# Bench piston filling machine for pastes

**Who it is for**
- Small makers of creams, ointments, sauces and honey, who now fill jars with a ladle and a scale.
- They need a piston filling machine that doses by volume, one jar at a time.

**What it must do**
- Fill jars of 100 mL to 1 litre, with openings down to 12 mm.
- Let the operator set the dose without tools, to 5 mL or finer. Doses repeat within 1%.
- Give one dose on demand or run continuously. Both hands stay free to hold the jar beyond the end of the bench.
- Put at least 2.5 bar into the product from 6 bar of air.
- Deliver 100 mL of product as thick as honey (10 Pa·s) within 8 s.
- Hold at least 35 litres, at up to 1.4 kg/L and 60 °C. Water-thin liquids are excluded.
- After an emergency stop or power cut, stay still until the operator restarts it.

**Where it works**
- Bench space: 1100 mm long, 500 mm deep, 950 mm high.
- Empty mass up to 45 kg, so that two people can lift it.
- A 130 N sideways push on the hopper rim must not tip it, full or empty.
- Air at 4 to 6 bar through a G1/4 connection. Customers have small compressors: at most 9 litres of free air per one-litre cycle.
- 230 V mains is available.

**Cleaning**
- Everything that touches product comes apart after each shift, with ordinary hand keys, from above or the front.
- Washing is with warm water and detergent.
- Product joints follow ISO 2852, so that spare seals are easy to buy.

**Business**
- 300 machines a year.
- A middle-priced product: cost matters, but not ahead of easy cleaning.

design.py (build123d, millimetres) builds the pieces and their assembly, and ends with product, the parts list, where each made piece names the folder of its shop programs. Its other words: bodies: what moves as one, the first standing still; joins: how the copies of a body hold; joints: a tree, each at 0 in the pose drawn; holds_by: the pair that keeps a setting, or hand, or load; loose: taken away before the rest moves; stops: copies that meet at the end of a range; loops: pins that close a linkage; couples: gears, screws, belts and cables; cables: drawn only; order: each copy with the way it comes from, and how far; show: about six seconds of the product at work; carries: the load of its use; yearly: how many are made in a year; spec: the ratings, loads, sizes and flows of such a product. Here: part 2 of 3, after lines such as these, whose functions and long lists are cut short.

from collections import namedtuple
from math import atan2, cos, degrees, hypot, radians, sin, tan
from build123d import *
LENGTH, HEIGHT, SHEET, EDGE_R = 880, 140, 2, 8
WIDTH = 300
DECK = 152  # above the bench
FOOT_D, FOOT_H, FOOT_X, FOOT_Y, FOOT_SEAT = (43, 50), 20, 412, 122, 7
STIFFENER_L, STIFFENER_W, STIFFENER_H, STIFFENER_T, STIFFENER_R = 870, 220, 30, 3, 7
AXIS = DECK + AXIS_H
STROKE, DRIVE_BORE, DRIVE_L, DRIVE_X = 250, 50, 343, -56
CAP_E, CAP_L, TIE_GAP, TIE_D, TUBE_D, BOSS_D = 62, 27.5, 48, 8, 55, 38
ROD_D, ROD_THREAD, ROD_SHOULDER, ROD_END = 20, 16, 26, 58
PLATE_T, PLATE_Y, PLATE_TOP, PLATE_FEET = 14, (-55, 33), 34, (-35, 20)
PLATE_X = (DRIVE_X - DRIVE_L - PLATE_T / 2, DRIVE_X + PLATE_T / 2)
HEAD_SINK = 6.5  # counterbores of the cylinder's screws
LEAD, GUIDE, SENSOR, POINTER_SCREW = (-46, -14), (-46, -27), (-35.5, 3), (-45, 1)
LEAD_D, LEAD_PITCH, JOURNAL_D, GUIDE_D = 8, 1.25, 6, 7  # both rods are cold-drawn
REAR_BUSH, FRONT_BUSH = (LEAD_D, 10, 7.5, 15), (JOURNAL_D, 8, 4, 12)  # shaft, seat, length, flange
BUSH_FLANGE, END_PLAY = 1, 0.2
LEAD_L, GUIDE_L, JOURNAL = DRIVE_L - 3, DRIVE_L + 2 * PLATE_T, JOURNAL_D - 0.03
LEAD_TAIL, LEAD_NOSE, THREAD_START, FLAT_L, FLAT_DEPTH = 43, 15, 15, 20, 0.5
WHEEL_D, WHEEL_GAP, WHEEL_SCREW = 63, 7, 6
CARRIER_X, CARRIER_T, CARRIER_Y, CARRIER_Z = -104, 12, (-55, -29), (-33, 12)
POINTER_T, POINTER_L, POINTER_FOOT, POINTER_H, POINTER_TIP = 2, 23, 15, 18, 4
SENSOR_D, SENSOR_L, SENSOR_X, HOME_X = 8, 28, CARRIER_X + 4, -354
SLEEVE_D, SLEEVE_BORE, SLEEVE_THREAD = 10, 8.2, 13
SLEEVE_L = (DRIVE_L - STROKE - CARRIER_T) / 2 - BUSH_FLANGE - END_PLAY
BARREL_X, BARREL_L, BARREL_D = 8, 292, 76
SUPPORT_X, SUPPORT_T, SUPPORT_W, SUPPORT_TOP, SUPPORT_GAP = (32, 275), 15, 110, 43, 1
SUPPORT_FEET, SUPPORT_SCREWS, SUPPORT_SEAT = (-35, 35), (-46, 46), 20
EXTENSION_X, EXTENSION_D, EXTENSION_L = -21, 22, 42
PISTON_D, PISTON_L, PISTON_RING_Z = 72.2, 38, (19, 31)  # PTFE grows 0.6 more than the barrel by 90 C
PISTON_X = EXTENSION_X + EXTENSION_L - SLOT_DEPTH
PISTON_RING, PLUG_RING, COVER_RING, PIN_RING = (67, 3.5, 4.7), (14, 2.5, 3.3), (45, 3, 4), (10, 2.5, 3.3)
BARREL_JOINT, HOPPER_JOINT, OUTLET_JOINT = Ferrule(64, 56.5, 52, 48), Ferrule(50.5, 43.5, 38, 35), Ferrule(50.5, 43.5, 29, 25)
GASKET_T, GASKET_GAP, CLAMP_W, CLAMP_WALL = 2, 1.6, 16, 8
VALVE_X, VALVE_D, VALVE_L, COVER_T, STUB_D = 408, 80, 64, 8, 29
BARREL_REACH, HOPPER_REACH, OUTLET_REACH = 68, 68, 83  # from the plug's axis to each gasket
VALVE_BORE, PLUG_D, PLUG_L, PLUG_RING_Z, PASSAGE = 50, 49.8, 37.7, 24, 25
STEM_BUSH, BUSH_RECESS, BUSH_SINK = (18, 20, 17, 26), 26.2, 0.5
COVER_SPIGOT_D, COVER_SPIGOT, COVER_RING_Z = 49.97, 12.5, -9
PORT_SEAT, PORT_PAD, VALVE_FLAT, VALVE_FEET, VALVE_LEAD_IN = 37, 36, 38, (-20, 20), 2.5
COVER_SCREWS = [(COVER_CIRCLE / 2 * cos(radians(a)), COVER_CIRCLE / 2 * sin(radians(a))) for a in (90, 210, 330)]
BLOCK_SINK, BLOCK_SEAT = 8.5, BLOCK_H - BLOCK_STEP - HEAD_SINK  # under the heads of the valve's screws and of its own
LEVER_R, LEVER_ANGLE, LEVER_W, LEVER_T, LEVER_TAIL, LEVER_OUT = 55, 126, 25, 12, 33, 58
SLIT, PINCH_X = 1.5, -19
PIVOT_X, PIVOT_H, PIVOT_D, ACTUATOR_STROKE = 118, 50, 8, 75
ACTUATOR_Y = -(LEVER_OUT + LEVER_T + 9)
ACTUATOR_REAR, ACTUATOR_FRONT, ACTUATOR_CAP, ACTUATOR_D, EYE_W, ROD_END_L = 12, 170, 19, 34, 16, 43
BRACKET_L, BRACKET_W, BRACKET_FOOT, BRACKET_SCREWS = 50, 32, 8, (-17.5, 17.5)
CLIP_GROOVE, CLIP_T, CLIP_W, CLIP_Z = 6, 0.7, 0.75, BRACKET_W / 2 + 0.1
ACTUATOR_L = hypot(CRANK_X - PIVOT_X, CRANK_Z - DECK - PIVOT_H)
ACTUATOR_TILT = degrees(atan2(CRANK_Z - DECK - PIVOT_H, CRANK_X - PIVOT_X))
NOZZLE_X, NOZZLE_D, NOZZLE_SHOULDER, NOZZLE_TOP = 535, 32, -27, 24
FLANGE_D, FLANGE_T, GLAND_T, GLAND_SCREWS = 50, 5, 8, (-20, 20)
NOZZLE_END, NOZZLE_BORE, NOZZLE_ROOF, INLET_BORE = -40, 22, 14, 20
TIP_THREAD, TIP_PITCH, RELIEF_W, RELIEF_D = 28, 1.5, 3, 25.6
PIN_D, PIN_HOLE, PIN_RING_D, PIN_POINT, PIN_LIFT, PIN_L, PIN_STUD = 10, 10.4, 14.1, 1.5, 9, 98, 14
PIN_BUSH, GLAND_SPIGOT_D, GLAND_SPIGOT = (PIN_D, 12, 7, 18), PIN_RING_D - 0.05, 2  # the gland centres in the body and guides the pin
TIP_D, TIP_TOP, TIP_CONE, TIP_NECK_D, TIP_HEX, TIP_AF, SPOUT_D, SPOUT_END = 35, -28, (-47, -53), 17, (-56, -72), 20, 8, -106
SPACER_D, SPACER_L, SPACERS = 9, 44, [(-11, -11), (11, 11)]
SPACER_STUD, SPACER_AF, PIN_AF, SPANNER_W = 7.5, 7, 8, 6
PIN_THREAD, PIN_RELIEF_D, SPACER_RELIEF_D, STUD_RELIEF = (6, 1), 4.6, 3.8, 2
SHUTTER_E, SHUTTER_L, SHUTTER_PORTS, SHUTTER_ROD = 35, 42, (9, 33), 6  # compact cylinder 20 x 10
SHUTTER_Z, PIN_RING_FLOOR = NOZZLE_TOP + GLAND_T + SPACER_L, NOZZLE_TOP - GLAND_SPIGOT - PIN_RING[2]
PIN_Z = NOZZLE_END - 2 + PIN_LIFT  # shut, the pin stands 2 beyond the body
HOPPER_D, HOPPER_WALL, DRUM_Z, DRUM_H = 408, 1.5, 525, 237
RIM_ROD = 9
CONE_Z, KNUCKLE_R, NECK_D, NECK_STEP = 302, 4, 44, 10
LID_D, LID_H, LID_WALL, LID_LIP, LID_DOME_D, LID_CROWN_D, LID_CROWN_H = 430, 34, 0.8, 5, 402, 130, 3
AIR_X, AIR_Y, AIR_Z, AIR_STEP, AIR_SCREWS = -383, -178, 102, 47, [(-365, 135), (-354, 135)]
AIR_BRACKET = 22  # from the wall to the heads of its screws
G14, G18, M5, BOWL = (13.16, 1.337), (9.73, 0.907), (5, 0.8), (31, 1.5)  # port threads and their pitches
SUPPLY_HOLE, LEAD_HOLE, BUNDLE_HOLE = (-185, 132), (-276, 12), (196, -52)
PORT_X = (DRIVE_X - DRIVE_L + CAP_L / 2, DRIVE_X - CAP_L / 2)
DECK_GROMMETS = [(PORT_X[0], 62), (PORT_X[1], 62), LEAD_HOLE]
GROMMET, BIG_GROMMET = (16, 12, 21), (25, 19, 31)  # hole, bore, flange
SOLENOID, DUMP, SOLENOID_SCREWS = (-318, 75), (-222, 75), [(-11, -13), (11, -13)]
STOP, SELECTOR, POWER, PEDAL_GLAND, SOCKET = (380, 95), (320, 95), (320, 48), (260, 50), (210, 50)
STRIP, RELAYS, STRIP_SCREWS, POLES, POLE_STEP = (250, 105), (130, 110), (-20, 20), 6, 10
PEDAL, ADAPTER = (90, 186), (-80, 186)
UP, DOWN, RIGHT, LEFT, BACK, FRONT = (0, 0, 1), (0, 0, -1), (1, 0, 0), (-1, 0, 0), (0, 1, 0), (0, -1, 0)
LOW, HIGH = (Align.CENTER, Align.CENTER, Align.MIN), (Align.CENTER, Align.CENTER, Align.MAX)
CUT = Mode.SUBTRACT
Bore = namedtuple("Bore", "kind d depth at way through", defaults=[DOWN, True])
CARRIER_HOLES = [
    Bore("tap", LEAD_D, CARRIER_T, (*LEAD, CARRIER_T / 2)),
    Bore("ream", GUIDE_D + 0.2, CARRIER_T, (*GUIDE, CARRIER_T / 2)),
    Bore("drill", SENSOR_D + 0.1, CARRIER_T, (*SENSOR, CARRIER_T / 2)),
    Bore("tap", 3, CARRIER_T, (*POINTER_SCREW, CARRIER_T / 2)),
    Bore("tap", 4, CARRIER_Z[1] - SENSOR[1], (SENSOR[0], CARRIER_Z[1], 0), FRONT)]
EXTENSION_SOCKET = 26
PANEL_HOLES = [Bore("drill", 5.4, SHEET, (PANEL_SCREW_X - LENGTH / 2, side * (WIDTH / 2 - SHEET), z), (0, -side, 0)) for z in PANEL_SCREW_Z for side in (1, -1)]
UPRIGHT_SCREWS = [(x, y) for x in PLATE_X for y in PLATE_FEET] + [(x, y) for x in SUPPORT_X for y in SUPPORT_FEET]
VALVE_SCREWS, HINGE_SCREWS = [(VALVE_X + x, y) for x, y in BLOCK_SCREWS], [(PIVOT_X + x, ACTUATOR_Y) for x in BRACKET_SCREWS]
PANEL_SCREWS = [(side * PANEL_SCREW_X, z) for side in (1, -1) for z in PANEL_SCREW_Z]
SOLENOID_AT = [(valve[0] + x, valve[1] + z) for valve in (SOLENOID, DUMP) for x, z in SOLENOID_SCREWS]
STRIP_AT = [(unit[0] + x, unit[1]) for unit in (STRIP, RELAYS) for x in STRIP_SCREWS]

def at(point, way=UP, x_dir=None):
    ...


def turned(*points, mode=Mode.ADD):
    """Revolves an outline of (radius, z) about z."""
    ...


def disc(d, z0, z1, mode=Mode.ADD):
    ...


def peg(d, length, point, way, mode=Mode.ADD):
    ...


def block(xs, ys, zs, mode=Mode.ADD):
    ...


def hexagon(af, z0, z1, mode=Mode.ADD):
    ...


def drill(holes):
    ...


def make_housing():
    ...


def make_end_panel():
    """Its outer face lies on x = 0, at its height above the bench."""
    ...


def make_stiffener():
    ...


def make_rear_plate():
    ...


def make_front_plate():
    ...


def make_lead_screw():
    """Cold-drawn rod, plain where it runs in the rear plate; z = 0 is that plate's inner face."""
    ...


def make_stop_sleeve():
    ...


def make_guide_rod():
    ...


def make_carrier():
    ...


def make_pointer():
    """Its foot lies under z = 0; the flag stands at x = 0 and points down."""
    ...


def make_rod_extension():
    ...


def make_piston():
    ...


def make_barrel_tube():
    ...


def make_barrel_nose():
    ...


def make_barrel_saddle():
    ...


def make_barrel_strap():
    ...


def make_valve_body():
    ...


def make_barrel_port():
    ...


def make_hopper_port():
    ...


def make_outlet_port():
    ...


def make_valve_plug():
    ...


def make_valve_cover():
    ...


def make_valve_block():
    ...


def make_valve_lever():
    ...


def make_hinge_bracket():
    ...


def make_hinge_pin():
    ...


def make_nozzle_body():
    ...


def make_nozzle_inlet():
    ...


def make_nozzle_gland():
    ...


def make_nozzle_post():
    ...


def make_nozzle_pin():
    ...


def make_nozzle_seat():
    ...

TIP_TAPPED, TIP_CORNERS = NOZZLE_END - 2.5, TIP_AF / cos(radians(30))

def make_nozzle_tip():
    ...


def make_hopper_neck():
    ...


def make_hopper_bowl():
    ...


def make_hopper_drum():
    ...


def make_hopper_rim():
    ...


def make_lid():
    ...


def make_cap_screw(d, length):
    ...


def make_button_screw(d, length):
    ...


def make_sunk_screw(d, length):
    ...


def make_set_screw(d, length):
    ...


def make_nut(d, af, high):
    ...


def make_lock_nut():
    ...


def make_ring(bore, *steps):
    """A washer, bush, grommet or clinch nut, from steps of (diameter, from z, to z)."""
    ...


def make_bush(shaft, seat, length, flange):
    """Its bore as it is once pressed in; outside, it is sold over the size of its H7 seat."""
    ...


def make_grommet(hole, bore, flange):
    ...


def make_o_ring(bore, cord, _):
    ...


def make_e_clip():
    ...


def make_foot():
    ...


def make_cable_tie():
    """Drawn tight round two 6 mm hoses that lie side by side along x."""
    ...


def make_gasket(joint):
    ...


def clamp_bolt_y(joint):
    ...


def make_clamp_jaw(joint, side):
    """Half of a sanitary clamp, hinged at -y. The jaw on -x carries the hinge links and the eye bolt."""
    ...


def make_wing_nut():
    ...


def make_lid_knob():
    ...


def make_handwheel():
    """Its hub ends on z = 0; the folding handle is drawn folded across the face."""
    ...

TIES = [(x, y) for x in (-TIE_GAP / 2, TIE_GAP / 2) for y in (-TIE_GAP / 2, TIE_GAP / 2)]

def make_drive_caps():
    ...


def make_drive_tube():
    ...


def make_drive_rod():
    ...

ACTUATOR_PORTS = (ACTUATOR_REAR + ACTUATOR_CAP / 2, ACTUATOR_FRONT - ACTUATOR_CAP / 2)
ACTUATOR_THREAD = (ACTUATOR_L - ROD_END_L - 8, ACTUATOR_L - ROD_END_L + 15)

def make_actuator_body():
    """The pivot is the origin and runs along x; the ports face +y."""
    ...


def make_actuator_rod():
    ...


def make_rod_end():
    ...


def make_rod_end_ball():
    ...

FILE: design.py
def make_shutter_body():
    with BuildPart() as body:
        Box(SHUTTER_E, SHUTTER_E, SHUTTER_L, align=LOW)
        fillet(body.edges().filter_by(Axis.Z), 3.5)
        for side in (1, -1):  # sensor grooves
            block((side * (SHUTTER_E / 2 - 3), side * SHUTTER_E), (-2.5, 2.5), (0, SHUTTER_L), CUT)
        disc(20, 12, SHUTTER_L - 10, CUT)
        disc(PIN_D + 0.2, 0, 12, CUT)
        with GridLocations(22, 22, 2, 2):
            Hole(2.1)
        drill([Bore("drill", M5[0], 4.5, (0, -SHUTTER_E / 2, z), BACK) for z in SHUTTER_PORTS])
    return body.part

def make_shutter_rod():
    with BuildPart() as rod:
        disc(19.8, SHUTTER_L - 20, SHUTTER_L - 10)
        disc(PIN_D, -SHUTTER_ROD, SHUTTER_L - 20)
        disc(6, -SHUTTER_ROD, 12 - SHUTTER_ROD, CUT)
    return rod.part


def outlet(hose, way=0):
    """Where a hose leaves a swivel fitting, in the fitting's frame."""
    return Vector(hose + 12, 0, (way + 0.5) * (hose + 5) + 2)


def make_swivel_stem(port, hose, ways=1, needle=False):
    """The stud of an elbow, a branch or, with a needle, a speed control."""
    top = ways * (hose + 5) + 2
    with BuildPart() as stem:
        disc(port[0], -0.3 * port[0] - 2.5, 0)
        hexagon(port[0] + 2, 0, 2)
        disc(hose, 2, top)
        hexagon(hose + 4, top, top + 3)
        if needle:
            disc(hose + 2, top + 3, top + 7)
            disc(4, top + 7, top + 11)
            disc(hose + 1, top + 11, top + 16)
    return stem.part


def make_swivel(hose, ways=1):
    with BuildPart() as body:
        disc(2 * hose + 2, 2, ways * (hose + 5) + 2)
        for way in range(ways):
            peg(hose + 4.6, hose + 12, outlet(hose, way), LEFT)
            peg(hose - 2 * way, 10, outlet(hose, way), LEFT, CUT)  # a second way takes the next smaller hose
        Hole(hose / 2)
    return body.part


def make_elbow(port, hose, ways=1):
    with BuildPart() as elbow:
        add([make_swivel_stem(port, hose, ways), make_swivel(hose, ways)])
    return elbow.part


def make_y_branch():
    with BuildPart() as branch:
        disc(12, 0, 18)
        with BuildSketch(Plane.XY.offset(16)):
            SlotCenterToCenter(11, 12)
        extrude(amount=20)
        drill([Bore("drill", 6, 10, (0, 0, 0), UP), *[Bore("drill", 6, 10, (x, 0, 36)) for x in (-5.5, 5.5)]])
    return branch.part


def make_nipple(port, af, hex_l, *steps, bore=0):
    """A stud with a hexagon and steps of (diameter, from z, to z): a fitting, plug, silencer or gland."""
    with BuildPart() as nipple:
        disc(port[0], -8, 0)
        hexagon(af, 0, hex_l)
        for step in steps:
            disc(*step)
        if bore:
            Hole(bore / 2)
    return nipple.part


def make_air_unit():
    """Filter-regulator, lubricator and bracket. The regulator's port axis is the origin; the wall lies behind."""
    wall = -WIDTH / 2 - AIR_Y
    with BuildPart() as unit:
        for x in (0, AIR_STEP):
            block((x - 20, x + 20), (-20, 20), (-18, 18))
        fillet(unit.edges().filter_by(Axis.Z), 7)
        turned((0, 18), (17, 18), (17, 25), (12.5, 29), (13.5, 35), (13, 58), (11, 60), (0, 60))
        peg(34, 5, (AIR_STEP, 0, 18), UP)
        block((18, AIR_STEP - 18), (-16, wall), (-14, 14))
        block((13.5, 34), (wall - AIR_BRACKET, wall), (-14, 39))
        drill([Bore("drill", 4.5, AIR_BRACKET, (x - AIR_X, wall, z - AIR_Z), FRONT) for x, z in AIR_SCREWS])
        drill([*[Bore("drill", BOWL[0], 8, (x, 0, -18), UP) for x in (0, AIR_STEP)], Bore("drill", 10, 6, (AIR_STEP, 0, 23))])
        drill([Bore("drill", G14[0], 10, (-20, 0, 0), RIGHT), Bore("drill", G14[0], 10, (AIR_STEP + 20, 0, 0), LEFT), Bore("drill", G18[0], 10, (0, -20, 0), BACK)])
    return unit.part


def make_bowl(length, drain=0):
    with BuildPart() as bowl:
        disc(BOWL[0], -length, 8)
        fillet(bowl.edges().group_by(Axis.Z)[0], 11)
        offset(amount=-2, openings=bowl.faces().sort_by(Axis.Z)[-1])
        if drain:
            turned((0, 1 - length), (7, 1 - length), (2.5, -length - drain), (0, -length - drain))
    return bowl.part


def make_sight_dome():
    with BuildPart() as dome:
        disc(10, -6, 0)
        disc(24, 0, 3)
        disc(12, 3, 16)
        fillet(dome.edges().group_by(Axis.Z)[-1], 5)
    return dome.part


def make_slide_sleeve():
    with BuildPart() as sleeve:
        turned((8, 10), (11, 10), (12.5, 12), (12.5, 18), (11.5, 20), (11.5, 34), (12.5, 36), (12.5, 42), (10, 46), (8, 46))
    return sleeve.part


def make_slide_valve():
    with BuildPart() as valve:
        add(make_nipple(G14, 17, 10, (16, 10, 48), bore=7))
        disc(G14[0], 39, 48, CUT)
    return valve.part


def make_gauge_case():
    with BuildPart() as case:
        add(make_nipple(G18, 14, 8, (39, 8, 34)))
        fillet(case.edges().group_by(Axis.Z)[-1], 1)
        disc(35, 30, 34, CUT)
        disc(1.5, 26, 30, CUT)
    return case.part


def make_gauge_dial():
    with BuildPart() as dial:
        with BuildSketch(Plane.XY.offset(30)):
            Circle(17.4)
            Circle(0.75, mode=CUT)
            with PolarLocations(14.5, 11, -45, 270, endpoint=True):
                Rectangle(2.5, 0.5, mode=CUT)
        extrude(amount=0.5)
    return dial.part


def make_gauge_hand():
    with BuildPart() as hand:
        with BuildSketch(Plane.XY.offset(30.5)):
            Circle(2)
            Polygon((9, -1), (9, 1), (-14, 0.3), (-14, -0.3), align=None, rotation=35)
        extrude(amount=0.8)
        disc(1.5, 26, 30.5)
    return hand.part


SOLENOID_PORTS = [(G14, -11.25, 1), (G14, 11.25, 1), (G14, 0, -1), (G18, -21, -1), (G18, 21, -1)]
DUMP_PORTS = [(G14, (20, 2, 11), RIGHT), (G14, (-20, 2, 11), LEFT), (G18, (0, -20, 11), FRONT)]  # supply, outlet, exhaust: thread, mouth, way out

def make_solenoid_valve():
    """It lies on z = 0: outlets at +y, supply and exhausts at -y. Its coil fills; without current a spring sets it to draw."""
    with BuildPart() as valve:
        block((-47.5, 38.5), (-17.5, 17.5), (0, 22))
        block((-47.5, -76.5), (-12.5, 42), (0.2, 21.8))
        with Locations(*SOLENOID_SCREWS):
            Hole(2.15)
        drill([Bore("drill", port[0], 10, (x, side * 17.5, 11), (0, -side, 0)) for port, x, side in SOLENOID_PORTS])
    return valve.part


def make_dump_valve():
    """It lies on z = 0, its coil at +y. Without current it vents all three cylinders; with current it fills them slowly."""
    with BuildPart() as valve:
        Box(40, 40, 22, align=LOW)
        block((-14.5, 14.5), (20, 49), (0.2, 21.8))
        with Locations(*SOLENOID_SCREWS):
            Hole(2.15)
        drill([Bore("drill", port[0], 10, mouth, -Vector(way)) for port, mouth, way in DUMP_PORTS])
    return valve.part


# ---- Bought: controls


def make_home_switch():
    """It grips the far upper tie rod; drawn about the cylinder's axis."""
    with BuildPart() as switch:
        block((6, 31), (TIE_GAP / 2 - 2.5, 35), (-13.5, 13.5))
        fillet(switch.edges().group_by(Axis.Y)[-1], 1.5)
        Cylinder(TUBE_D / 2, 27, mode=CUT)
        peg(TIE_D, 27, (*TIES[3], -13.5), UP, CUT)
        block(((TIE_GAP - TIE_D) / 2, (TIE_GAP + TIE_D) / 2), (0, TIE_GAP / 2), (-14, 14), CUT)
    return switch.part


def make_dose_switch():
    with BuildPart() as switch:
        Cylinder(SENSOR_D / 2, SENSOR_L)
    return switch.part


def make_switch_collar():
    with BuildPart() as collar:
        disc(29.5, 0, 11)
        disc(22, -13, 0)
        disc(18.2, 3, 11, CUT)
    return collar.part


def make_contact_block(*blocks):
    """With the ring nut that holds the collar. One contact lies at each x, and its two terminals face -z."""
    with BuildPart() as contacts:
        disc(29, -SHEET, -19)
        disc(22, -SHEET, -14, CUT)
        for x in blocks:
            block((x - 5, x + 5), (-19, 19), (-19, -47))
            drill([Bore("drill", 3, 5, (x, y, -47), UP) for y in (-14, 14)])
    return contacts.part

def make_stop_head():
    with BuildPart() as head:
        disc(40, 16, 35)
        fillet(head.edges().group_by(Axis.Z)[-1], 9)
        disc(18, 8, 16)
    return head.part


def make_selector_handle():
    with BuildPart() as handle:
        disc(18, 3, 12)
        block((-4, 4), (-13, 14), (11.2, 25))
    return handle.part


def make_socket():
    with BuildPart() as socket:
        disc(10, 0, 2)
        disc(8, -8, 0)
        disc(6.5, -13, -8)
        disc(5.6, -7, 2, CUT)
    return socket.part


def pole_x(number):
    return (number - (POLES + 1) / 2) * POLE_STEP


def make_terminal_strip():
    with BuildPart() as strip:
        Box(POLES * POLE_STEP, 20, 16, align=LOW)
        with Locations(*[(x, 0) for x in STRIP_SCREWS]):
            Hole(1.7)
        drill([Bore("drill", 3.4, 20, (pole_x(n + 1), -10, 6), BACK) for n in range(POLES)])
    return strip.part


RELAY_TERMINALS = [[(x, y, 22) for x in (-9, -3, 3, 9)] for y in (-12, 0)]  # for each relay: its contact's two, then its coil's two


def make_relay_module():
    with BuildPart() as module:
        Box(50, 36, 16, align=LOW)
        Box(30, 36, 22, align=LOW)
        with Locations(*[(x, 0) for x in STRIP_SCREWS]):
            Hole(1.7)
        drill([Bore("drill", 3, 5, mouth) for relay in RELAY_TERMINALS for mouth in relay])
    return module.part


def make_adapter():
    """It lies on its back, with its mains pins up."""
    with BuildPart() as adapter:
        Box(72, 44, 31, align=LOW)
        fillet(adapter.edges().filter_by(Axis.Z), 6)
        block((-11, 3), (-17.5, 17.5), (31, 48))
        for y in (-9.3, 9.3):
            peg(4, 19, (-4, y, 48), UP)
    return adapter.part


def make_pedal_base():
    with BuildPart() as base:
        Box(104, 60, 3, align=LOW)
        fillet(base.edges().filter_by(Axis.Z), 6)
        block((-35, 52), (-26, 26), (3, 16))
        block((28, 38), (-22, 22), (16, 23))
        peg(4, 59, (33, -29.5, 20), BACK)
    return base.part


def make_pedal_tread():
    with BuildPart() as tread:
        block((-40, 40), (-30, 30), (13, 28))
        fillet(tread.edges().group_by(Axis.Z)[-1], 2)
        block((-37.5, 40), (-27.5, 27.5), (13, 24), CUT)
        peg(4.2, 60, (33, -30, 20), BACK, CUT)
    return tread.part


# ---- Places


def on_axis(x, y=0, z=0):
    """On the pump axis or beside it, with z toward the valve and y up."""
    return at((x, y, AXIS + z), RIGHT, BACK)


def on_near_wall(x, z, out=0):
    return at((x, -WIDTH / 2 - out, z), FRONT, RIGHT)


def outside_far_wall(x, z):
    return at((x, WIDTH / 2, z), BACK, LEFT)


def inside_far_wall(x, z, out=0):
    return at((x, WIDTH / 2 - SHEET - out, z), FRONT, RIGHT)


FLIP, SLOT_LEVEL = Rot(180, 0, 0), Rot(0, 0, 90)
UNDER_DECK = DECK - SHEET - STIFFENER_T
VALVE = at((VALVE_X, 0, AXIS), FRONT, RIGHT)
LEVER = VALVE * Location((0, 0, LEVER_OUT), (0, 0, LEVER_ANGLE))
COVERS = [VALVE * Rot(0, turn, 0) * Pos(0, 0, VALVE_L / 2) for turn in (0, 180)]
PIVOT = at((PIVOT_X, ACTUATOR_Y, DECK + PIVOT_H), FRONT, RIGHT)
ACTUATOR = at(PIVOT.position, (cos(radians(ACTUATOR_TILT)), 0, sin(radians(ACTUATOR_TILT))), BACK)
NOZZLE = Pos(NOZZLE_X, 0, AXIS)
JOINTS = [at((VALVE_X - BARREL_REACH, 0, AXIS), LEFT, UP), Location((VALVE_X, 0, AXIS + HOPPER_REACH), (0, 0, 25)), at((VALVE_X + OUTLET_REACH, 0, AXIS), LEFT, UP)]
CLAMPS = list(zip(JOINTS, (BARREL_JOINT, HOPPER_JOINT, OUTLET_JOINT)))
BELOW, ABOVE = Pos(0, 0, -GASKET_GAP / 2), FLIP * Pos(0, 0, -GASKET_GAP / 2)  # the two ferrules of a joint
WING_NUTS = [place * at((11, clamp_bolt_y(joint), 0), RIGHT, UP) * Rot(0, 0, turn) for (place, joint), turn in zip(CLAMPS, (0, 90, 60))]
LID = Pos(VALVE_X, 0, DRUM_Z + DRUM_H + LID_H) * FLIP
LEAD_ENDS = [on_axis(DRIVE_X - DRIVE_L, *LEAD), on_axis(DRIVE_X, *LEAD) * FLIP]
WHEEL = on_axis(PLATE_X[0] - PLATE_T / 2 - WHEEL_GAP, *LEAD)
AIR = Pos(AIR_X, AIR_Y, AIR_Z)
AIR_IN, AIR_OUT, GAUGE = AIR * at((-20, 0, 0), LEFT), AIR * at((AIR_STEP + 20, 0, 0), RIGHT), AIR * at((0, -20, 0), FRONT, RIGHT)
DRIVE_CONTROLS = [at((x, 0, AXIS + CAP_E / 2), UP, BACK) for x in PORT_X]
ACTUATOR_CONTROLS = [ACTUATOR * at((0, ACTUATOR_D / 2, z), BACK, (0.3, 0, side)) for z, side in zip(ACTUATOR_PORTS, (1, -1))]
NOZZLE_ELBOWS = [NOZZLE * at((0, -SHUTTER_E / 2, SHUTTER_Z + z), FRONT, (-1, 0, rise)) for z, rise in zip(SHUTTER_PORTS, (0.4, 0))]
VALVE_FITTINGS = [inside_far_wall(*SOLENOID) * at((x, side * 17.5, 11), (0, side, 0), UP) for _, x, side in SOLENOID_PORTS]
DUMP_FITTINGS = [inside_far_wall(*DUMP) * at(mouth, way, UP) for _, mouth, way in DUMP_PORTS]
BUNDLE = [at((203, -56, 252), (0.3, 0, 1), (1, 0, -0.3)), at((322, -62, 341), RIGHT, DOWN), at((471, -43, 317), (1, 0.3, -0.3), (0.3, 0, 1))]  # where the nozzle's hoses are tied
BRANCHES = [at((BUNDLE_HOLE[0] + x, BUNDLE_HOLE[1], DECK + 12), UP, BACK) for x in (-6.5, 6.5)]
FEET = [(x, y) for x in (FOOT_X, -FOOT_X) for y in (-FOOT_Y, FOOT_Y)]
PANELS = [Rot(0, 0, turn) * Pos(LENGTH / 2, 0, 0) for turn in (0, 180)]

if __name__ == "__main__":
    m6x16, m4_nut, m6_nut, grommet = make_cap_screw(6, 16), make_nut(4, 7, 3.2), make_nut(6, 10, 5.2), make_grommet(*GROMMET)
    assembly = Compound(children=[
        Pos(0, 0, DECK) * make_housing(),  # Housing-1
        *[place * make_end_panel() for place in PANELS],  # End panel
        *[place * at(Vector(h.at) + Vector(h.way) * SHEET, h.way) * make_ring(4, (7.9, 0, 2), (5.4, -0.9, 0)) for place in PANELS for h in PANEL_HOLES],  # Clinch nut
        *[place(*xz) * make_button_screw(4, 8) for place in (on_near_wall, outside_far_wall) for xz in PANEL_SCREWS],  # Panel screw
        *[Pos(*xy, FOOT_H) * make_foot() for xy in FEET],  # Foot
        *[Pos(*xy, FOOT_H - FOOT_SEAT) * FLIP * make_cap_screw(6, 20) for xy in FEET],  # Foot screw
        *[Pos(*xy, FOOT_H + SHEET) * make_lock_nut() for xy in FEET],  # Foot nut
        Pos(0, 0, DECK - SHEET) * make_stiffener(),  # Stiffener-1
        *[Pos(*xy, UNDER_DECK) * FLIP * make_ring(6, (11, 0, 4), (8.7, -0.9, 0)) for xy in VALVE_SCREWS],  # Deck nut
        *[Pos(*xy, UNDER_DECK) * FLIP * m6x16 for xy in UPRIGHT_SCREWS],  # Deck screw
        *[place * grommet for place in [*[Pos(*xy, DECK) for xy in DECK_GROMMETS], on_near_wall(*SUPPLY_HOLE)]],  # Grommet
        Pos(*BUNDLE_HOLE, DECK) * make_grommet(*BIG_GROMMET),  # Large grommet-1
        on_axis(PLATE_X[0]) * make_rear_plate(),  # Rear plate-1
        on_axis(PLATE_X[1]) * make_front_plate(),  # Front plate-1
        on_axis(DRIVE_X) * make_drive_caps(),  # Drive cylinder caps-1
        on_axis(DRIVE_X) * make_drive_tube(),  # Drive cylinder tube-1
        on_axis(DRIVE_X) * make_drive_rod(),  # Drive cylinder rod-1
        *[on_axis(x + side * (PLATE_T / 2 - HEAD_SINK), *yz) * at((0, 0, 0), (0, 0, side)) * m6x16 for x, side in zip(PLATE_X, (-1, 1)) for yz in TIES],  # Cylinder screw
        *[place * make_swivel_stem(G14, 8, needle=True) for place in DRIVE_CONTROLS],  # Drive throttle stem
        *[place * make_swivel(8) for place in DRIVE_CONTROLS],  # Drive throttle body
        on_axis(HOME_X) * make_home_switch(),  # Home switch-1
        LEAD_ENDS[0] * make_lead_screw(),  # Lead screw-1
        *[place * Pos(0, 0, BUSH_FLANGE + END_PLAY) * make_stop_sleeve() for place in LEAD_ENDS],  # Stop sleeve
        *[LEAD_ENDS[0] * place * make_bush(*REAR_BUSH) for place in (Pos(), Pos(0, 0, -PLATE_T) * FLIP)],  # Rear bush
        LEAD_ENDS[1] * make_bush(*FRONT_BUSH),  # Front bush-1
        on_axis(PLATE_X[0] - PLATE_T / 2, *GUIDE) * make_guide_rod(),  # Guide rod-1
        *[at((x, GUIDE[0] - GUIDE_D / 2 - 5, AXIS + GUIDE[1]), FRONT) * make_set_screw(4, 5) for x in PLATE_X],  # Guide set screw
        at((PLATE_X[1], LEAD[0] - JOURNAL_D / 2 - 5.98, AXIS + LEAD[1]), FRONT) * make_set_screw(4, 6),  # Friction screw-1
        WHEEL * make_handwheel(),  # Handwheel-1
        WHEEL * at((0, LEAD_D / 2 - FLAT_DEPTH + 8, -WHEEL_SCREW), BACK) * make_set_screw(4, 8),  # Wheel set screw-1
        on_axis(CARRIER_X) * make_carrier(),  # Switch carrier-1
        on_axis(CARRIER_X - CARRIER_T / 2, CARRIER_Y[0], POINTER_SCREW[1]) * make_pointer(),  # Pointer-1
        on_axis(CARRIER_X - CARRIER_T / 2 - POINTER_T, *POINTER_SCREW) * FLIP * make_button_screw(3, 8),  # Pointer screw-1
        on_axis(SENSOR_X, *SENSOR) * make_dose_switch(),  # Dose switch-1
        Pos(CARRIER_X, SENSOR[0], AXIS + SENSOR[1] + SENSOR_D / 2 + 5) * make_set_screw(4, 5),  # Switch set screw-1
        on_axis(EXTENSION_X - 8) * make_nut(ROD_THREAD, 24, 8),  # Rod nut-1
        on_axis(EXTENSION_X) * SLOT_LEVEL * make_rod_extension(),  # Rod extension-1
        on_axis(PISTON_X) * SLOT_LEVEL * make_piston(),  # Piston-1
        *[on_axis(PISTON_X + z) * make_o_ring(*PISTON_RING) for z in PISTON_RING_Z],  # Piston O-ring
        on_axis(BARREL_X) * make_barrel_tube(),  # Barrel tube-1
        JOINTS[0] * ABOVE * make_barrel_nose(),  # Barrel nose-1
        *[on_axis(x) * make_barrel_saddle() for x in SUPPORT_X],  # Barrel saddle
        *[on_axis(x) * make_barrel_strap() for x in SUPPORT_X],  # Barrel strap
        *[Pos(x, y, AXIS + SUPPORT_SEAT) * make_cap_screw(6, 30) for x in SUPPORT_X for y in SUPPORT_SCREWS],  # Strap screw
        Pos(VALVE_X, 0, DECK) * make_valve_block(),  # Valve block-1
        *[Pos(VALVE_X, y, DECK + BLOCK_SINK) * FLIP * make_cap_screw(6, 12) for y in VALVE_FEET],  # Valve screw
        *[Pos(*xy, DECK + BLOCK_SEAT) * m6x16 for xy in VALVE_SCREWS],  # Block screw
        VALVE * make_valve_body(),  # Valve body-1
        JOINTS[0] * BELOW * make_barrel_port(),  # Barrel port-1
        JOINTS[1] * BELOW * make_hopper_port(),  # Hopper port-1
        JOINTS[2] * ABOVE * make_outlet_port(),  # Outlet port-1
        VALVE * make_valve_plug(),  # Valve plug-1
        *[VALVE * Pos(0, 0, z) * make_o_ring(*PLUG_RING) for z in (PLUG_RING_Z, -PLUG_RING_Z)],  # Plug O-ring
        *[place * Pos(0, 0, BUSH_SINK - COVER_SPIGOT) * FLIP * make_bush(*STEM_BUSH) for place in COVERS],  # Stem bush
        *[place * Pos(0, 0, COVER_RING_Z) * make_o_ring(*COVER_RING) for place in COVERS],  # Cover O-ring
        *[place * make_valve_cover() for place in COVERS],  # Valve cover
        *[place * Pos(*xy, COVER_T - 0.1) * make_sunk_screw(5, 16) for place in COVERS for xy in COVER_SCREWS],  # Cover screw
        LEVER * make_valve_lever(),  # Valve lever-1
        LEVER * at((PINCH_X, -LEVER_W / 2, LEVER_T / 2), FRONT) * make_button_screw(5, 25),  # Pinch screw-1
        LEVER * Pos(0, 0, LEVER_T) * make_ring(5.3, (15, 0, 1)),  # Stem washer-1
        LEVER * Pos(0, 0, LEVER_T + 1) * make_cap_screw(5, 10),  # Stem screw-1
        *[LEVER * Pos(LEVER_R, 0, LEVER_T + z) * make_ring(10.5, (20, 0, 2)) for z in (0, 16)],  # Crank washer
        LEVER * Pos(LEVER_R, 0, LEVER_T + 9) * make_rod_end_ball(),  # Rod end ball-1
        LEVER * Pos(LEVER_R, 0, LEVER_T + 18) * make_button_screw(10, 30),  # Crank screw-1
        Pos(PIVOT_X, ACTUATOR_Y, DECK) * make_hinge_bracket(),  # Hinge bracket-1
        *[Pos(*xy, DECK + BRACKET_FOOT) * make_button_screw(6, 20) for xy in HINGE_SCREWS],  # Bracket screw
        *[Pos(*xy, UNDER_DECK) * FLIP * m6_nut for xy in HINGE_SCREWS],  # Bracket nut
        PIVOT * make_hinge_pin(),  # Hinge pin-1
        *[PIVOT * turn * Pos(0, 0, CLIP_Z + 0.02) * make_e_clip() for turn in (Rot(), FLIP)],  # Hinge clip
        ACTUATOR * make_actuator_body(),  # Actuator body-1
        ACTUATOR * make_actuator_rod(),  # Actuator rod-1
        ACTUATOR * Pos(0, 0, ACTUATOR_L - ROD_END_L - 5) * make_nut(10, 16, 5),  # Actuator nut-1
        ACTUATOR * Pos(0, 0, ACTUATOR_L) * make_rod_end(),  # Rod end-1
        *[place * make_swivel_stem(G18, 6, needle=True) for place in ACTUATOR_CONTROLS],  # Actuator throttle stem
        *[place * make_swivel(6) for place in ACTUATOR_CONTROLS],  # Actuator throttle body
        JOINTS[0] * make_gasket(BARREL_JOINT),  # Barrel gasket-1
        JOINTS[1] * make_gasket(HOPPER_JOINT),  # Hopper gasket-1
        JOINTS[2] * make_gasket(OUTLET_JOINT),  # Outlet gasket-1

        JOINTS[0] * make_clamp_jaw(BARREL_JOINT, -1),  # Large clamp bolt jaw-1
        JOINTS[0] * make_clamp_jaw(BARREL_JOINT, 1),  # Large clamp jaw-1
        *[place * make_clamp_jaw(joint, -1) for place, joint in CLAMPS[1:]],  # Clamp bolt jaw
        *[place * make_clamp_jaw(joint, 1) for place, joint in CLAMPS[1:]],  # Clamp jaw
        *[place * make_wing_nut() for place in WING_NUTS],  # Wing nut
        NOZZLE * make_nozzle_body(),  # Nozzle body-1
        JOINTS[2] * Rot(0, 0, 90) * BELOW * make_nozzle_inlet(),  # Nozzle inlet-1
        NOZZLE * Pos(0, 0, PIN_RING_FLOOR + PIN_RING[2] / 2) * make_o_ring(*PIN_RING),  # Pin O-ring-1
        NOZZLE * Pos(0, 0, NOZZLE_TOP) * make_nozzle_gland(),  # Nozzle gland-1
        NOZZLE * Pos(0, 0, NOZZLE_TOP + GLAND_T) * make_bush(*PIN_BUSH),  # Pin bush-1
        *[NOZZLE * Pos(x, 0, NOZZLE_TOP + GLAND_T) * make_button_screw(4, 12) for x in GLAND_SCREWS],  # Gland screw
        *[NOZZLE * Pos(*xy, NOZZLE_TOP + GLAND_T) * make_nozzle_post() for xy in SPACERS],  # Nozzle post
        *[NOZZLE * Pos(*xy, SHUTTER_Z + SHUTTER_L) * make_cap_screw(4, 50) for xy in SPACERS],  # Post screw

        NOZZLE * Pos(0, 0, SHUTTER_Z) * make_shutter_body(),  # Nozzle cylinder body-1
        NOZZLE * Pos(0, 0, SHUTTER_Z) * make_shutter_rod(),  # Nozzle cylinder rod-1
        NOZZLE * Pos(0, 0, SHUTTER_Z - SHUTTER_ROD - 3) * make_nut(6, 10, 3),  # Pin nut-1
        NOZZLE * Pos(0, 0, PIN_Z) * make_nozzle_pin(),  # Nozzle pin-1
        NOZZLE * Pos(0, 0, NOZZLE_END) * make_nozzle_seat(),  # Nozzle seat-1
        NOZZLE * make_nozzle_tip(),  # Nozzle tip-1
        *[place * make_elbow(M5, 6) for place in NOZZLE_ELBOWS],  # Nozzle elbow
        *[place * make_cable_tie() for place in BUNDLE],  # Cable tie
        JOINTS[1] * ABOVE * make_hopper_neck(),  # Hopper neck-1
        Pos(VALVE_X, 0, CONE_Z) * make_hopper_bowl(),  # Hopper bowl-1
        Pos(VALVE_X, 0, DRUM_Z) * make_hopper_drum(),  # Hopper drum-1
        Pos(VALVE_X, 0, DRUM_Z + DRUM_H - RIM_ROD / 2) * make_hopper_rim(),  # Hopper rim-1
        LID * make_lid(),  # Lid-1
        LID * Pos(0, 0, -LID_WALL) * FLIP * make_lid_knob(),  # Lid knob-1
        LID * make_button_screw(5, 10),  # Knob screw-1
        AIR * make_air_unit(),  # Air unit body-1
        AIR * Pos(0, 0, -18) * make_bowl(64, drain=12),  # Filter bowl-1
        AIR * Pos(AIR_STEP, 0, -18) * make_bowl(66),  # Lubricator bowl-1
        AIR * Pos(AIR_STEP, 0, -18) * make_ring(BOWL[0], (36, -9, 0)),  # Bowl ring-1
        AIR * Pos(AIR_STEP, 0, 23) * make_sight_dome(),  # Sight dome-1
        *[on_near_wall(*xz, AIR_BRACKET) * make_button_screw(4, 30) for xz in AIR_SCREWS],  # Air unit screw
        *[on_near_wall(*xz, -SHEET) * FLIP * m4_nut for xz in AIR_SCREWS],  # Air unit nut
        GAUGE * make_gauge_case(),  # Gauge case-1
        GAUGE * make_gauge_dial(),  # Gauge dial-1
        GAUGE * make_gauge_hand(),  # Gauge hand-1
        AIR_IN * make_slide_valve(),  # Slide valve body-1
        AIR_IN * make_slide_sleeve(),  # Slide valve sleeve-1
        AIR_IN * Pos(0, 0, 48) * make_nipple(G14, 14, 5, (12, 5, 10), (10, 10, 13), (13, 13, 19), bore=7),  # Coupling plug-1
        AIR_OUT * make_nipple(G14, 15, 8, (14, 8, 12), bore=10),  # Supply fitting-1
        inside_far_wall(*SOLENOID) * make_solenoid_valve(),  # Solenoid valve-1
        inside_far_wall(*DUMP) * make_dump_valve(),  # Dump valve-1
        *[outside_far_wall(*xz) * make_cap_screw(4, 30) for xz in SOLENOID_AT],  # Solenoid screw
        *[inside_far_wall(*xz, 22) * m4_nut for xz in SOLENOID_AT],  # Solenoid nut
        *[place * make_elbow(G14, 8, 2) for place in VALVE_FITTINGS[:2]],  # Double elbow
        *[place * make_elbow(G14, 10) for place in (VALVE_FITTINGS[2], *DUMP_FITTINGS[:2])],  # Supply elbow
        *[place * make_nipple(G18, 12, 4, (10, 4, 16)) for place in (*VALVE_FITTINGS[3:], DUMP_FITTINGS[2])],  # Silencer
        *[place * make_y_branch() for place in BRANCHES],  # Y branch
        outside_far_wall(*STOP) * make_switch_collar(),  # Emergency stop collar-1
        outside_far_wall(*STOP) * make_stop_head(),  # Emergency stop head-1
        outside_far_wall(*STOP) * make_contact_block(0),  # Emergency stop contacts-1
        outside_far_wall(*SELECTOR) * make_switch_collar(),  # Selector collar-1
        outside_far_wall(*SELECTOR) * make_selector_handle(),  # Selector handle-1
        outside_far_wall(*SELECTOR) * make_contact_block(0),  # Selector contacts-1
        outside_far_wall(*POWER) * make_switch_collar(),  # Power switch collar-1
        outside_far_wall(*POWER) * make_selector_handle(),  # Power switch handle-1
        outside_far_wall(*POWER) * make_contact_block(-5, 5),  # Power switch contacts-1
        outside_far_wall(*SOCKET) * make_socket(),  # Supply socket-1
        inside_far_wall(*SOCKET) * make_nut(8, 13, 4),  # Socket nut-1
        outside_far_wall(*PEDAL_GLAND) * make_nipple((12, 1.5), 15, 3.5, (12, 3.5, 5.5), (16.7, 5.5, 17), (13, 17, 22), bore=6),  # Cable gland-1
        inside_far_wall(*PEDAL_GLAND) * make_nut(12, 18, 6),  # Cable gland nut-1
        inside_far_wall(*STRIP) * make_terminal_strip(),  # Terminal strip-1
        inside_far_wall(*RELAYS) * make_relay_module(),  # Relay module-1
        *[outside_far_wall(*xz) * make_cap_screw(3, 25) for xz in STRIP_AT],  # Strip screw
        *[inside_far_wall(*xz, 16) * make_nut(3, 5.5, 2.4) for xz in STRIP_AT],  # Strip nut
        Pos(*PEDAL) * make_pedal_base(),  # Pedal base-1
        Pos(*PEDAL) * make_pedal_tread(),  # Pedal tread-1
        Pos(*ADAPTER) * make_adapter(),  # Power supply-1
    ])

# ---- The product
S304, S316, ALU = "stainless steel 304", "stainless steel 316", "aluminium 6061-T6"
FKM = "rubber FKM"  # every wetted seal, in a white food grade: it bears the oils of creams, ointments and sauces
BLACK, RED, ORANGE, BLUE = "black plastic", "red plastic", "#f2601c plastic", "#1e6fd0 plastic"


def made(name, material, finish="stainless steel", **more):
    return {name: {"folder": name.lower().replace(" ", "_"), "material": material, "finish": finish, **more}}


def standard(name, size, material=S304):
    return {name: {"bought": size, "material": material, "finish": "stainless steel"}}


def bought(name, unit, material, finish, grams, *threads, **more):
    return {name: {"bought": unit, "material": material, "finish": finish, "grams": grams, **({"threads": list(threads)} if threads else {}), **more}}


def thread(size, start, way, length, male=False):
    return {"male": male, "d": size[0], "pitch": size[1], "from": list(start), "to": list(Vector(start) + Vector(way) * length)}


def stud(size, length=8):
    return thread(size, (0, 0, 0), DOWN, length, True)


def o_ring(name, ring):
    return {name: {"bought": f"ORING {ring[0]}x{ring[1]}", "material": FKM, "finish": "white rubber"}}


def bush(name, size, grams):
    return bought(name, "flanged plain bush {} x {} x {}, flange {}, plastic".format(*size), "acetal (POM)", "white plastic", grams)


def copies(name, *numbers):
    return [f"{name}-{n}" for n in (numbers if len(numbers) > 1 else range(1, numbers[0] + 1))]


def put(names, way=None, travel=40, **more):
    """A step of assembly: these copies come from that way."""
    return {"put": [n if n[0] == "@" or n[-1].isdigit() else n + "-1" for n in ([names] if isinstance(names, str) else names)],
            **({"from": list(way), "travel": travel} if way else {}), **more}


def group(name, *steps):
    return {"group": name, "steps": list(steps)}


def way_of(place, way=UP):
    return tuple((place * Pos(way)).position - place.position)


def clamp_steps(joint, name, number):
    way = way_of(JOINTS[joint], RIGHT)
    return [put(f"{name} bolt jaw-{number}", tuple(-Vector(way)), 90), put(f"{name} jaw-{number}", way, 70), put(f"Wing nut-{joint + 1}", way)]


def point(body, place, xyz=(0, 0, 0), way=UP):
    """A point of a hose or wire, and its direction there, in a piece's frame."""
    return [body, list((place * Pos(xyz)).position), list(way_of(place, way))]


def via(xyz, way, body="frame"):
    return [body, list(xyz), list(way)]


def cable(d, finish, *through):
    return {"d": d, "finish": finish, "through": list(through)}


def leaves(place, hose, way=0, body="frame"):
    return point(body, place, outlet(hose, way), RIGHT)


def enters(place, hose, body="frame"):
    return point(body, place, outlet(hose), LEFT)


def pole(number, side=-1):
    """A wire's end in the terminal strip: 1 on, 2 run, 3 dose not reached, 4 shot asked for, 5 fill, 6 minus."""
    return point("frame", inside_far_wall(*STRIP), (pole_x(number), side * 8, 6), (0, -side, 0))


def contact(switch, side, x=0, way=DOWN):
    return point("frame", outside_far_wall(*switch), (x, side * 14, -45), way)


def relay_wires(relay, poles):
    return [cable(1.6, BLACK, point("frame", inside_far_wall(*RELAYS), (x, y, z - 2)), via((RELAYS[0] + 50, 112 + x / 3, 90 + y / 4), RIGHT), pole(number))
            for (x, y, z), number in zip(RELAY_TERMINALS[relay], poles)]


def twin(finish, route, poles, side=-1):
    """Two cores side by side, from a part to two poles of the strip."""
    return [cable(1.6, finish, *[[body, [x, y + shift, z], way] for body, (x, y, z), way in route], pole(number, side)) for shift, number in zip((-0.8, 0.8), poles)]


def hose_to_drive(n):
    x, y = DECK_GROMMETS[n]
    return cable(8, ORANGE, leaves(VALVE_FITTINGS[n], 8), via((x + 40 * (1 - 2 * n), y - 10, 90), (2 * n - 1, 0, 0)), via((x, y, DECK - 10), UP), via((x, y, AXIS), UP), enters(DRIVE_CONTROLS[n], 8))


def hoses_of_branch(n, finish, control):
    x, y = BUNDLE_HOLE[0] + 3.2 * (2 * n - 1), BUNDLE_HOLE[1]
    return [cable(6, finish, leaves(VALVE_FITTINGS[n], 8, 1), via((-200, 30 + 10 * n, 108), RIGHT), via((x - 60, y, 100 - 8 * n), RIGHT), via((x, y, DECK - 4), UP), point("frame", BRANCHES[n])),
            cable(6, finish, point("frame", BRANCHES[n], (5.5, 0, 36)), via((x + 30 * (1 - 2 * n), y, 250 - 12 * n), (1 - 2 * n, -0.5, 0.4 - 0.3 * n)), enters(ACTUATOR_CONTROLS[control], 6, "actuator")),
            cable(6, finish, point("frame", BRANCHES[n], (-5.5, 0, 36)), *[point("frame", tie, (6 * n - 3, 0, 0)) for tie in BUNDLE], enters(NOZZLE_ELBOWS[n], 6))]


def coil_lead(valve, top, side, poles):
    x, y, z = (inside_far_wall(*valve) * Pos(*top, 11)).position
    return twin(BLACK, [via((x, y, z), UP), via((x + 30, y - 17, 140 + side * 2), RIGHT), via((STRIP[0] - 50, y - 7, 138 + side * 2), RIGHT)], poles, 1)


def switch_lead(finish, shift, route, poles):
    x, y = LEAD_HOLE
    return twin(finish, route + [via((x + shift, y, DECK - 4), DOWN), via((x + 60, y + 50, 100 + shift), RIGHT), via((STRIP[0] - 80, 120, 78 + shift), RIGHT)], poles)


PEDAL_CORD = [via((PEDAL[0] + 52, PEDAL[1], 10), RIGHT), via((PEDAL_GLAND[0] - 30, 205, 22), (1, 0, 0.5)),
              *[via((PEDAL_GLAND[0], WIDTH / 2 + y, PEDAL_GLAND[1]), FRONT) for y in (22, -12)]]
DRIVE, ACTUATOR_UNIT = "tie-rod air cylinder 50 x 250, magnetic piston, 1178 N at 6 bar", "round air cylinder 25 x 75, 295 N at 6 bar"
SHUTTER, ROD_END_UNIT = "compact air cylinder 20 x 10, 188 N at 6 bar, inside thread M6", "female rod end M10 x 1.25, bore 10, stainless"
AIR_UNIT, GAUGE_UNIT = "filter-regulator and lubricator G1/4 with bracket, 10 bar", "regulator gauge 40 mm, 10 bar, G1/8 at the back"
STOP_UNIT, SELECTOR_UNIT = "latching mushroom emergency stop switch 22 mm, twist release, 1 NC, 24 V 3 A", "two-position selector switch 22 mm, 1 NO, 24 V 3 A"
POWER_UNIT = "selector switch 22 mm, off - on - start with spring return from start, 2 NO, 24 V 3 A"
SLIDE_UNIT, PEDAL_UNIT = "hand slide valve 3/2, G1/4", "momentary foot pedal switch, 1 NO, 24 V 5 A"
TURNS = 360 / LEAD_PITCH
ALONG_ACTUATOR = way_of(ACTUATOR)

product = {
    "name": "Pneumatic piston filler for pastes",
    "yearly": 300,
    "pieces": {
        **made("Housing", S304), **made("End panel", S304), **made("Stiffener", S304), **made("Pointer", S304, "#d8d21e paint"),
        **made("Rear plate", ALU, "anodised aluminium"), **made("Front plate", ALU, "anodised aluminium"),
        **made("Barrel saddle", ALU, "anodised aluminium"), **made("Barrel strap", ALU, "anodised aluminium"),
        **made("Valve block", ALU, "anodised aluminium"), **made("Hinge bracket", ALU, "anodised aluminium"),
        **made("Switch carrier", ALU, "anodised aluminium", threads=[thread((LEAD_D, LEAD_PITCH), CARRIER_HOLES[0].at, DOWN, CARRIER_T)]),
        **made("Lead screw", S304, threads=[thread((LEAD_D, LEAD_PITCH), (0, 0, THREAD_START), UP, LEAD_L - THREAD_START, True)]),
        **made("Stop sleeve", S304, threads=[thread((LEAD_D, LEAD_PITCH), (0, 0, SLEEVE_L), DOWN, SLEEVE_THREAD)]),
        **made("Guide rod", S304), **made("Rod extension", S316, threads=[thread((ROD_THREAD, 1.5), (0, 0, 0), UP, EXTENSION_SOCKET)]), **made("Piston", "PTFE", "white plastic"),
        **made("Barrel tube", S316), **made("Barrel nose", S316), **made("Valve body", S316),
        **made("Barrel port", S316), **made("Hopper port", S316), **made("Outlet port", S316),
        **made("Valve plug", S316), **made("Valve cover", S304), **made("Valve lever", S304), **made("Hinge pin", S304),
        **made("Nozzle body", S316, threads=[thread((TIP_THREAD, TIP_PITCH), (0, 0, NOZZLE_END), UP, 10, True)]),
        **made("Nozzle tip", S316, threads=[thread((TIP_THREAD, TIP_PITCH), (0, 0, TIP_TOP), DOWN, TIP_TOP - TIP_TAPPED)]),
        **made("Nozzle gland", S304, threads=[thread(M5, (*xy, 0), UP, GLAND_T) for xy in SPACERS]),
        **made("Nozzle post", S304, threads=[thread(M5, (0, 0, -SPACER_STUD), UP, SPACER_STUD - STUD_RELIEF, True)]),
        **made("Nozzle inlet", S316), **made("Nozzle pin", S316), **made("Nozzle seat", "PTFE", "white plastic"),
        **made("Hopper neck", S304), **made("Hopper bowl", S304), **made("Hopper drum", S304), **made("Hopper rim", S304), **made("Lid", S304),
        **standard("Clinch nut", "CLINCH M4", "stainless steel 420"), **standard("Deck nut", "CLINCH M6", "stainless steel 420"),  # hardened, to bite into stainless sheet
        **standard("Panel screw", "ISO7380 M4x8"), **standard("Foot screw", "ISO4762 M6x20"),
        **standard("Foot nut", "ISO7040 M6"), **standard("Deck screw", "ISO4762 M6x16"), **standard("Cylinder screw", "ISO4762 M6x16"),
        **standard("Guide set screw", "ISO4026 M4x5"), **standard("Wheel set screw", "ISO4026 M4x8"), **standard("Switch set screw", "ISO4026 M4x5"),
        **standard("Pointer screw", "ISO7380 M3x8"), **standard("Rod nut", "ISO4035 M16x1.5"), **standard("Block screw", "ISO4762 M6x16"),
        **standard("Strap screw", "ISO4762 M6x30"), **standard("Valve screw", "ISO4762 M6x12"), **standard("Cover screw", "ISO10642 M5x16"),
        **standard("Pinch screw", "ISO7380 M5x25"), **standard("Stem screw", "ISO4762 M5x10"), **standard("Crank washer", "ISO7089 M10"),
        **standard("Crank screw", "ISO7380 M10x30"), **standard("Bracket screw", "ISO7380 M6x20"), **standard("Bracket nut", "ISO4032 M6"),
        **standard("Hinge clip", "DIN6799 6"), **standard("Actuator nut", "ISO4035 M10x1.25"), **standard("Gland screw", "ISO7380 M4x12"),
        **standard("Post screw", "ISO4762 M4x50"), **standard("Pin nut", "ISO4035 M6"), **standard("Knob screw", "ISO7380 M5x10"),
        **standard("Air unit screw", "ISO7380 M4x30"), **standard("Air unit nut", "ISO4032 M4"), **standard("Solenoid screw", "ISO4762 M4x30"),
        **standard("Solenoid nut", "ISO4032 M4"), **standard("Socket nut", "ISO4035 M8x1"), **standard("Cable gland nut", "ISO4035 M12x1.5"),
        **standard("Strip screw", "ISO4762 M3x25"), **standard("Strip nut", "ISO4032 M3"),
        "Supply socket": {"bought": "JACK 5.5x2.1"}, "Cable gland": {"bought": "GLAND M12"},
        **o_ring("Piston O-ring", PISTON_RING), **o_ring("Cover O-ring", COVER_RING), **o_ring("Plug O-ring", PLUG_RING), **o_ring("Pin O-ring", PIN_RING),

        **bought("Foot", "rubber foot 50 x 20, screw hole M6, 100 kg", "rubber", "black rubber", 41),
        **bought("Grommet", "rubber grommet for a 16 mm hole, 16 x 12, 2 mm panel", "rubber", "black rubber", 1.4, flexible=True),
        **bought("Large grommet", "rubber grommet for a 25 mm hole, 25 x 19, 2 mm panel", "rubber", "black rubber", 3, flexible=True),
        **bush("Rear bush", REAR_BUSH, 0.4), **bush("Front bush", FRONT_BUSH, 0.2), **bush("Stem bush", STEM_BUSH, 1.8), **bush("Pin bush", PIN_BUSH, 0.5),
        **bought("Friction screw", "nylon-tipped stainless set screw M4 x 6", S304, "stainless steel", 0.3, stud((4, 0.7), 5)),
        **bought("Cable tie", "cable tie 2.5 x 100, nylon, 80 N", "PA6", "white plastic", 0.3, flexible=True),
        **bought("Stem washer", "large washer ISO7093 M5, 15 x 1, stainless", S304, "stainless steel", 1),
        **bought("Handwheel", "handwheel 63 with folding handle, bore 8, steel hub", "bakelite", BLACK, 70, thread((4, 0.7), (0, LEAD_D / 2, -WHEEL_SCREW), BACK, 8)),
        **bought("Lid knob", "lid knob 50, brass insert M5", "bakelite", BLACK, 45, thread(M5, (0, 0, 0), UP, 12)),
        **bought("Barrel gasket", "clamp gasket ISO 2852, 64 flange, bore 48", FKM, "white rubber", 7),
        **bought("Hopper gasket", "clamp gasket ISO 2852, 50.5 flange, bore 35", FKM, "white rubber", 5),
        **bought("Outlet gasket", "clamp gasket ISO 2852, 50.5 flange, bore 25", FKM, "white rubber", 7),
        **bought("Large clamp jaw", "sanitary clamp ISO 2852, 64 flange", S304, "stainless steel", 130),
        **bought("Large clamp bolt jaw", "sanitary clamp ISO 2852, 64 flange", S304, "stainless steel", 150, thread((6, 1), (9, clamp_bolt_y(BARREL_JOINT), 0), RIGHT, 36, True)),
        **bought("Clamp jaw", "sanitary clamp ISO 2852, 50.5 flange", S304, "stainless steel", 105),
        **bought("Clamp bolt jaw", "sanitary clamp ISO 2852, 50.5 flange", S304, "stainless steel", 125, thread((6, 1), (9, clamp_bolt_y(HOPPER_JOINT), 0), RIGHT, 36, True)),

        **bought("Wing nut", "wing nut M6 for sanitary clamps", S304, "stainless steel", 25, thread((6, 1), (0, 0, 0), UP, 28)),
        **bought("Drive cylinder caps", DRIVE, "aluminium", "black paint", 520, *[thread((6, 1), (*xy, z), way, 14) for z, way in ((0, DOWN), (-DRIVE_L, UP)) for xy in TIES],
                 *[thread(G14, (0, CAP_E / 2, x - DRIVE_X), FRONT, 10) for x in PORT_X]),
        **bought("Drive cylinder tube", DRIVE, "aluminium", "anodised aluminium", 780),
        **bought("Drive cylinder rod", DRIVE, S304, "chrome", 1000, thread((ROD_THREAD, 1.5), (0, 0, ROD_SHOULDER), UP, ROD_END - ROD_SHOULDER, True)),
        **bought("Actuator body", ACTUATOR_UNIT, "aluminium", "aluminium", 220, *[thread(G18, (0, ACTUATOR_D / 2, z), FRONT, 7) for z in ACTUATOR_PORTS]),
        **bought("Actuator rod", ACTUATOR_UNIT, S304, "chrome", 140, thread((10, 1.25), (0, 0, ACTUATOR_THREAD[0]), UP, ACTUATOR_THREAD[1] - ACTUATOR_THREAD[0], True)),
        **bought("Rod end", ROD_END_UNIT, S304, "stainless steel", 55, thread((10, 1.25), (0, 0, -ROD_END_L), UP, 20)),
        **bought("Rod end ball", ROD_END_UNIT, "stainless steel 420", "chrome", 17),
        **bought("Nozzle cylinder body", SHUTTER, "aluminium", "aluminium", 115, *[thread(M5, (0, -SHUTTER_E / 2, z), BACK, 4.5) for z in SHUTTER_PORTS]),
        **bought("Nozzle cylinder rod", SHUTTER, S304, "chrome", 25, thread((6, 1), (0, 0, -SHUTTER_ROD), UP, 12)),
        **bought("Drive throttle stem", "one-way flow control G1/4, 8 mm tube", "brass", "nickel", 22, stud(G14, 6.4)),
        **bought("Drive throttle body", "one-way flow control G1/4, 8 mm tube", "PBT", BLACK, 6),
        **bought("Actuator throttle stem", "one-way flow control G1/8, 6 mm tube", "brass", "nickel", 12, stud(G18, 5.4)),
        **bought("Actuator throttle body", "one-way flow control G1/8, 6 mm tube", "PBT", BLACK, 4),
        **bought("Nozzle elbow", "push-in banjo elbow M5, 6 mm tube, 10 bar", "PBT", BLACK, 7, stud(M5, 4)),
        **bought("Double elbow", "push-in double banjo G1/4, 8 and 6 mm tube, 10 bar", "PBT", BLACK, 30, stud(G14, 6.4)),
        **bought("Supply elbow", "push-in banjo elbow G1/4, 10 mm tube, 10 bar", "PBT", BLACK, 25, stud(G14, 6.4)),
        **bought("Supply fitting", "short push-in connector G1/4, 10 mm tube, 10 bar", "brass", "nickel", 12, stud(G14)),
        **bought("Y branch", "push-in Y connector, 6 mm tube, 10 bar", "PBT", BLACK, 7),
        **bought("Silencer", "sintered silencer G1/8", "brass", "brass", 8, stud(G18)),
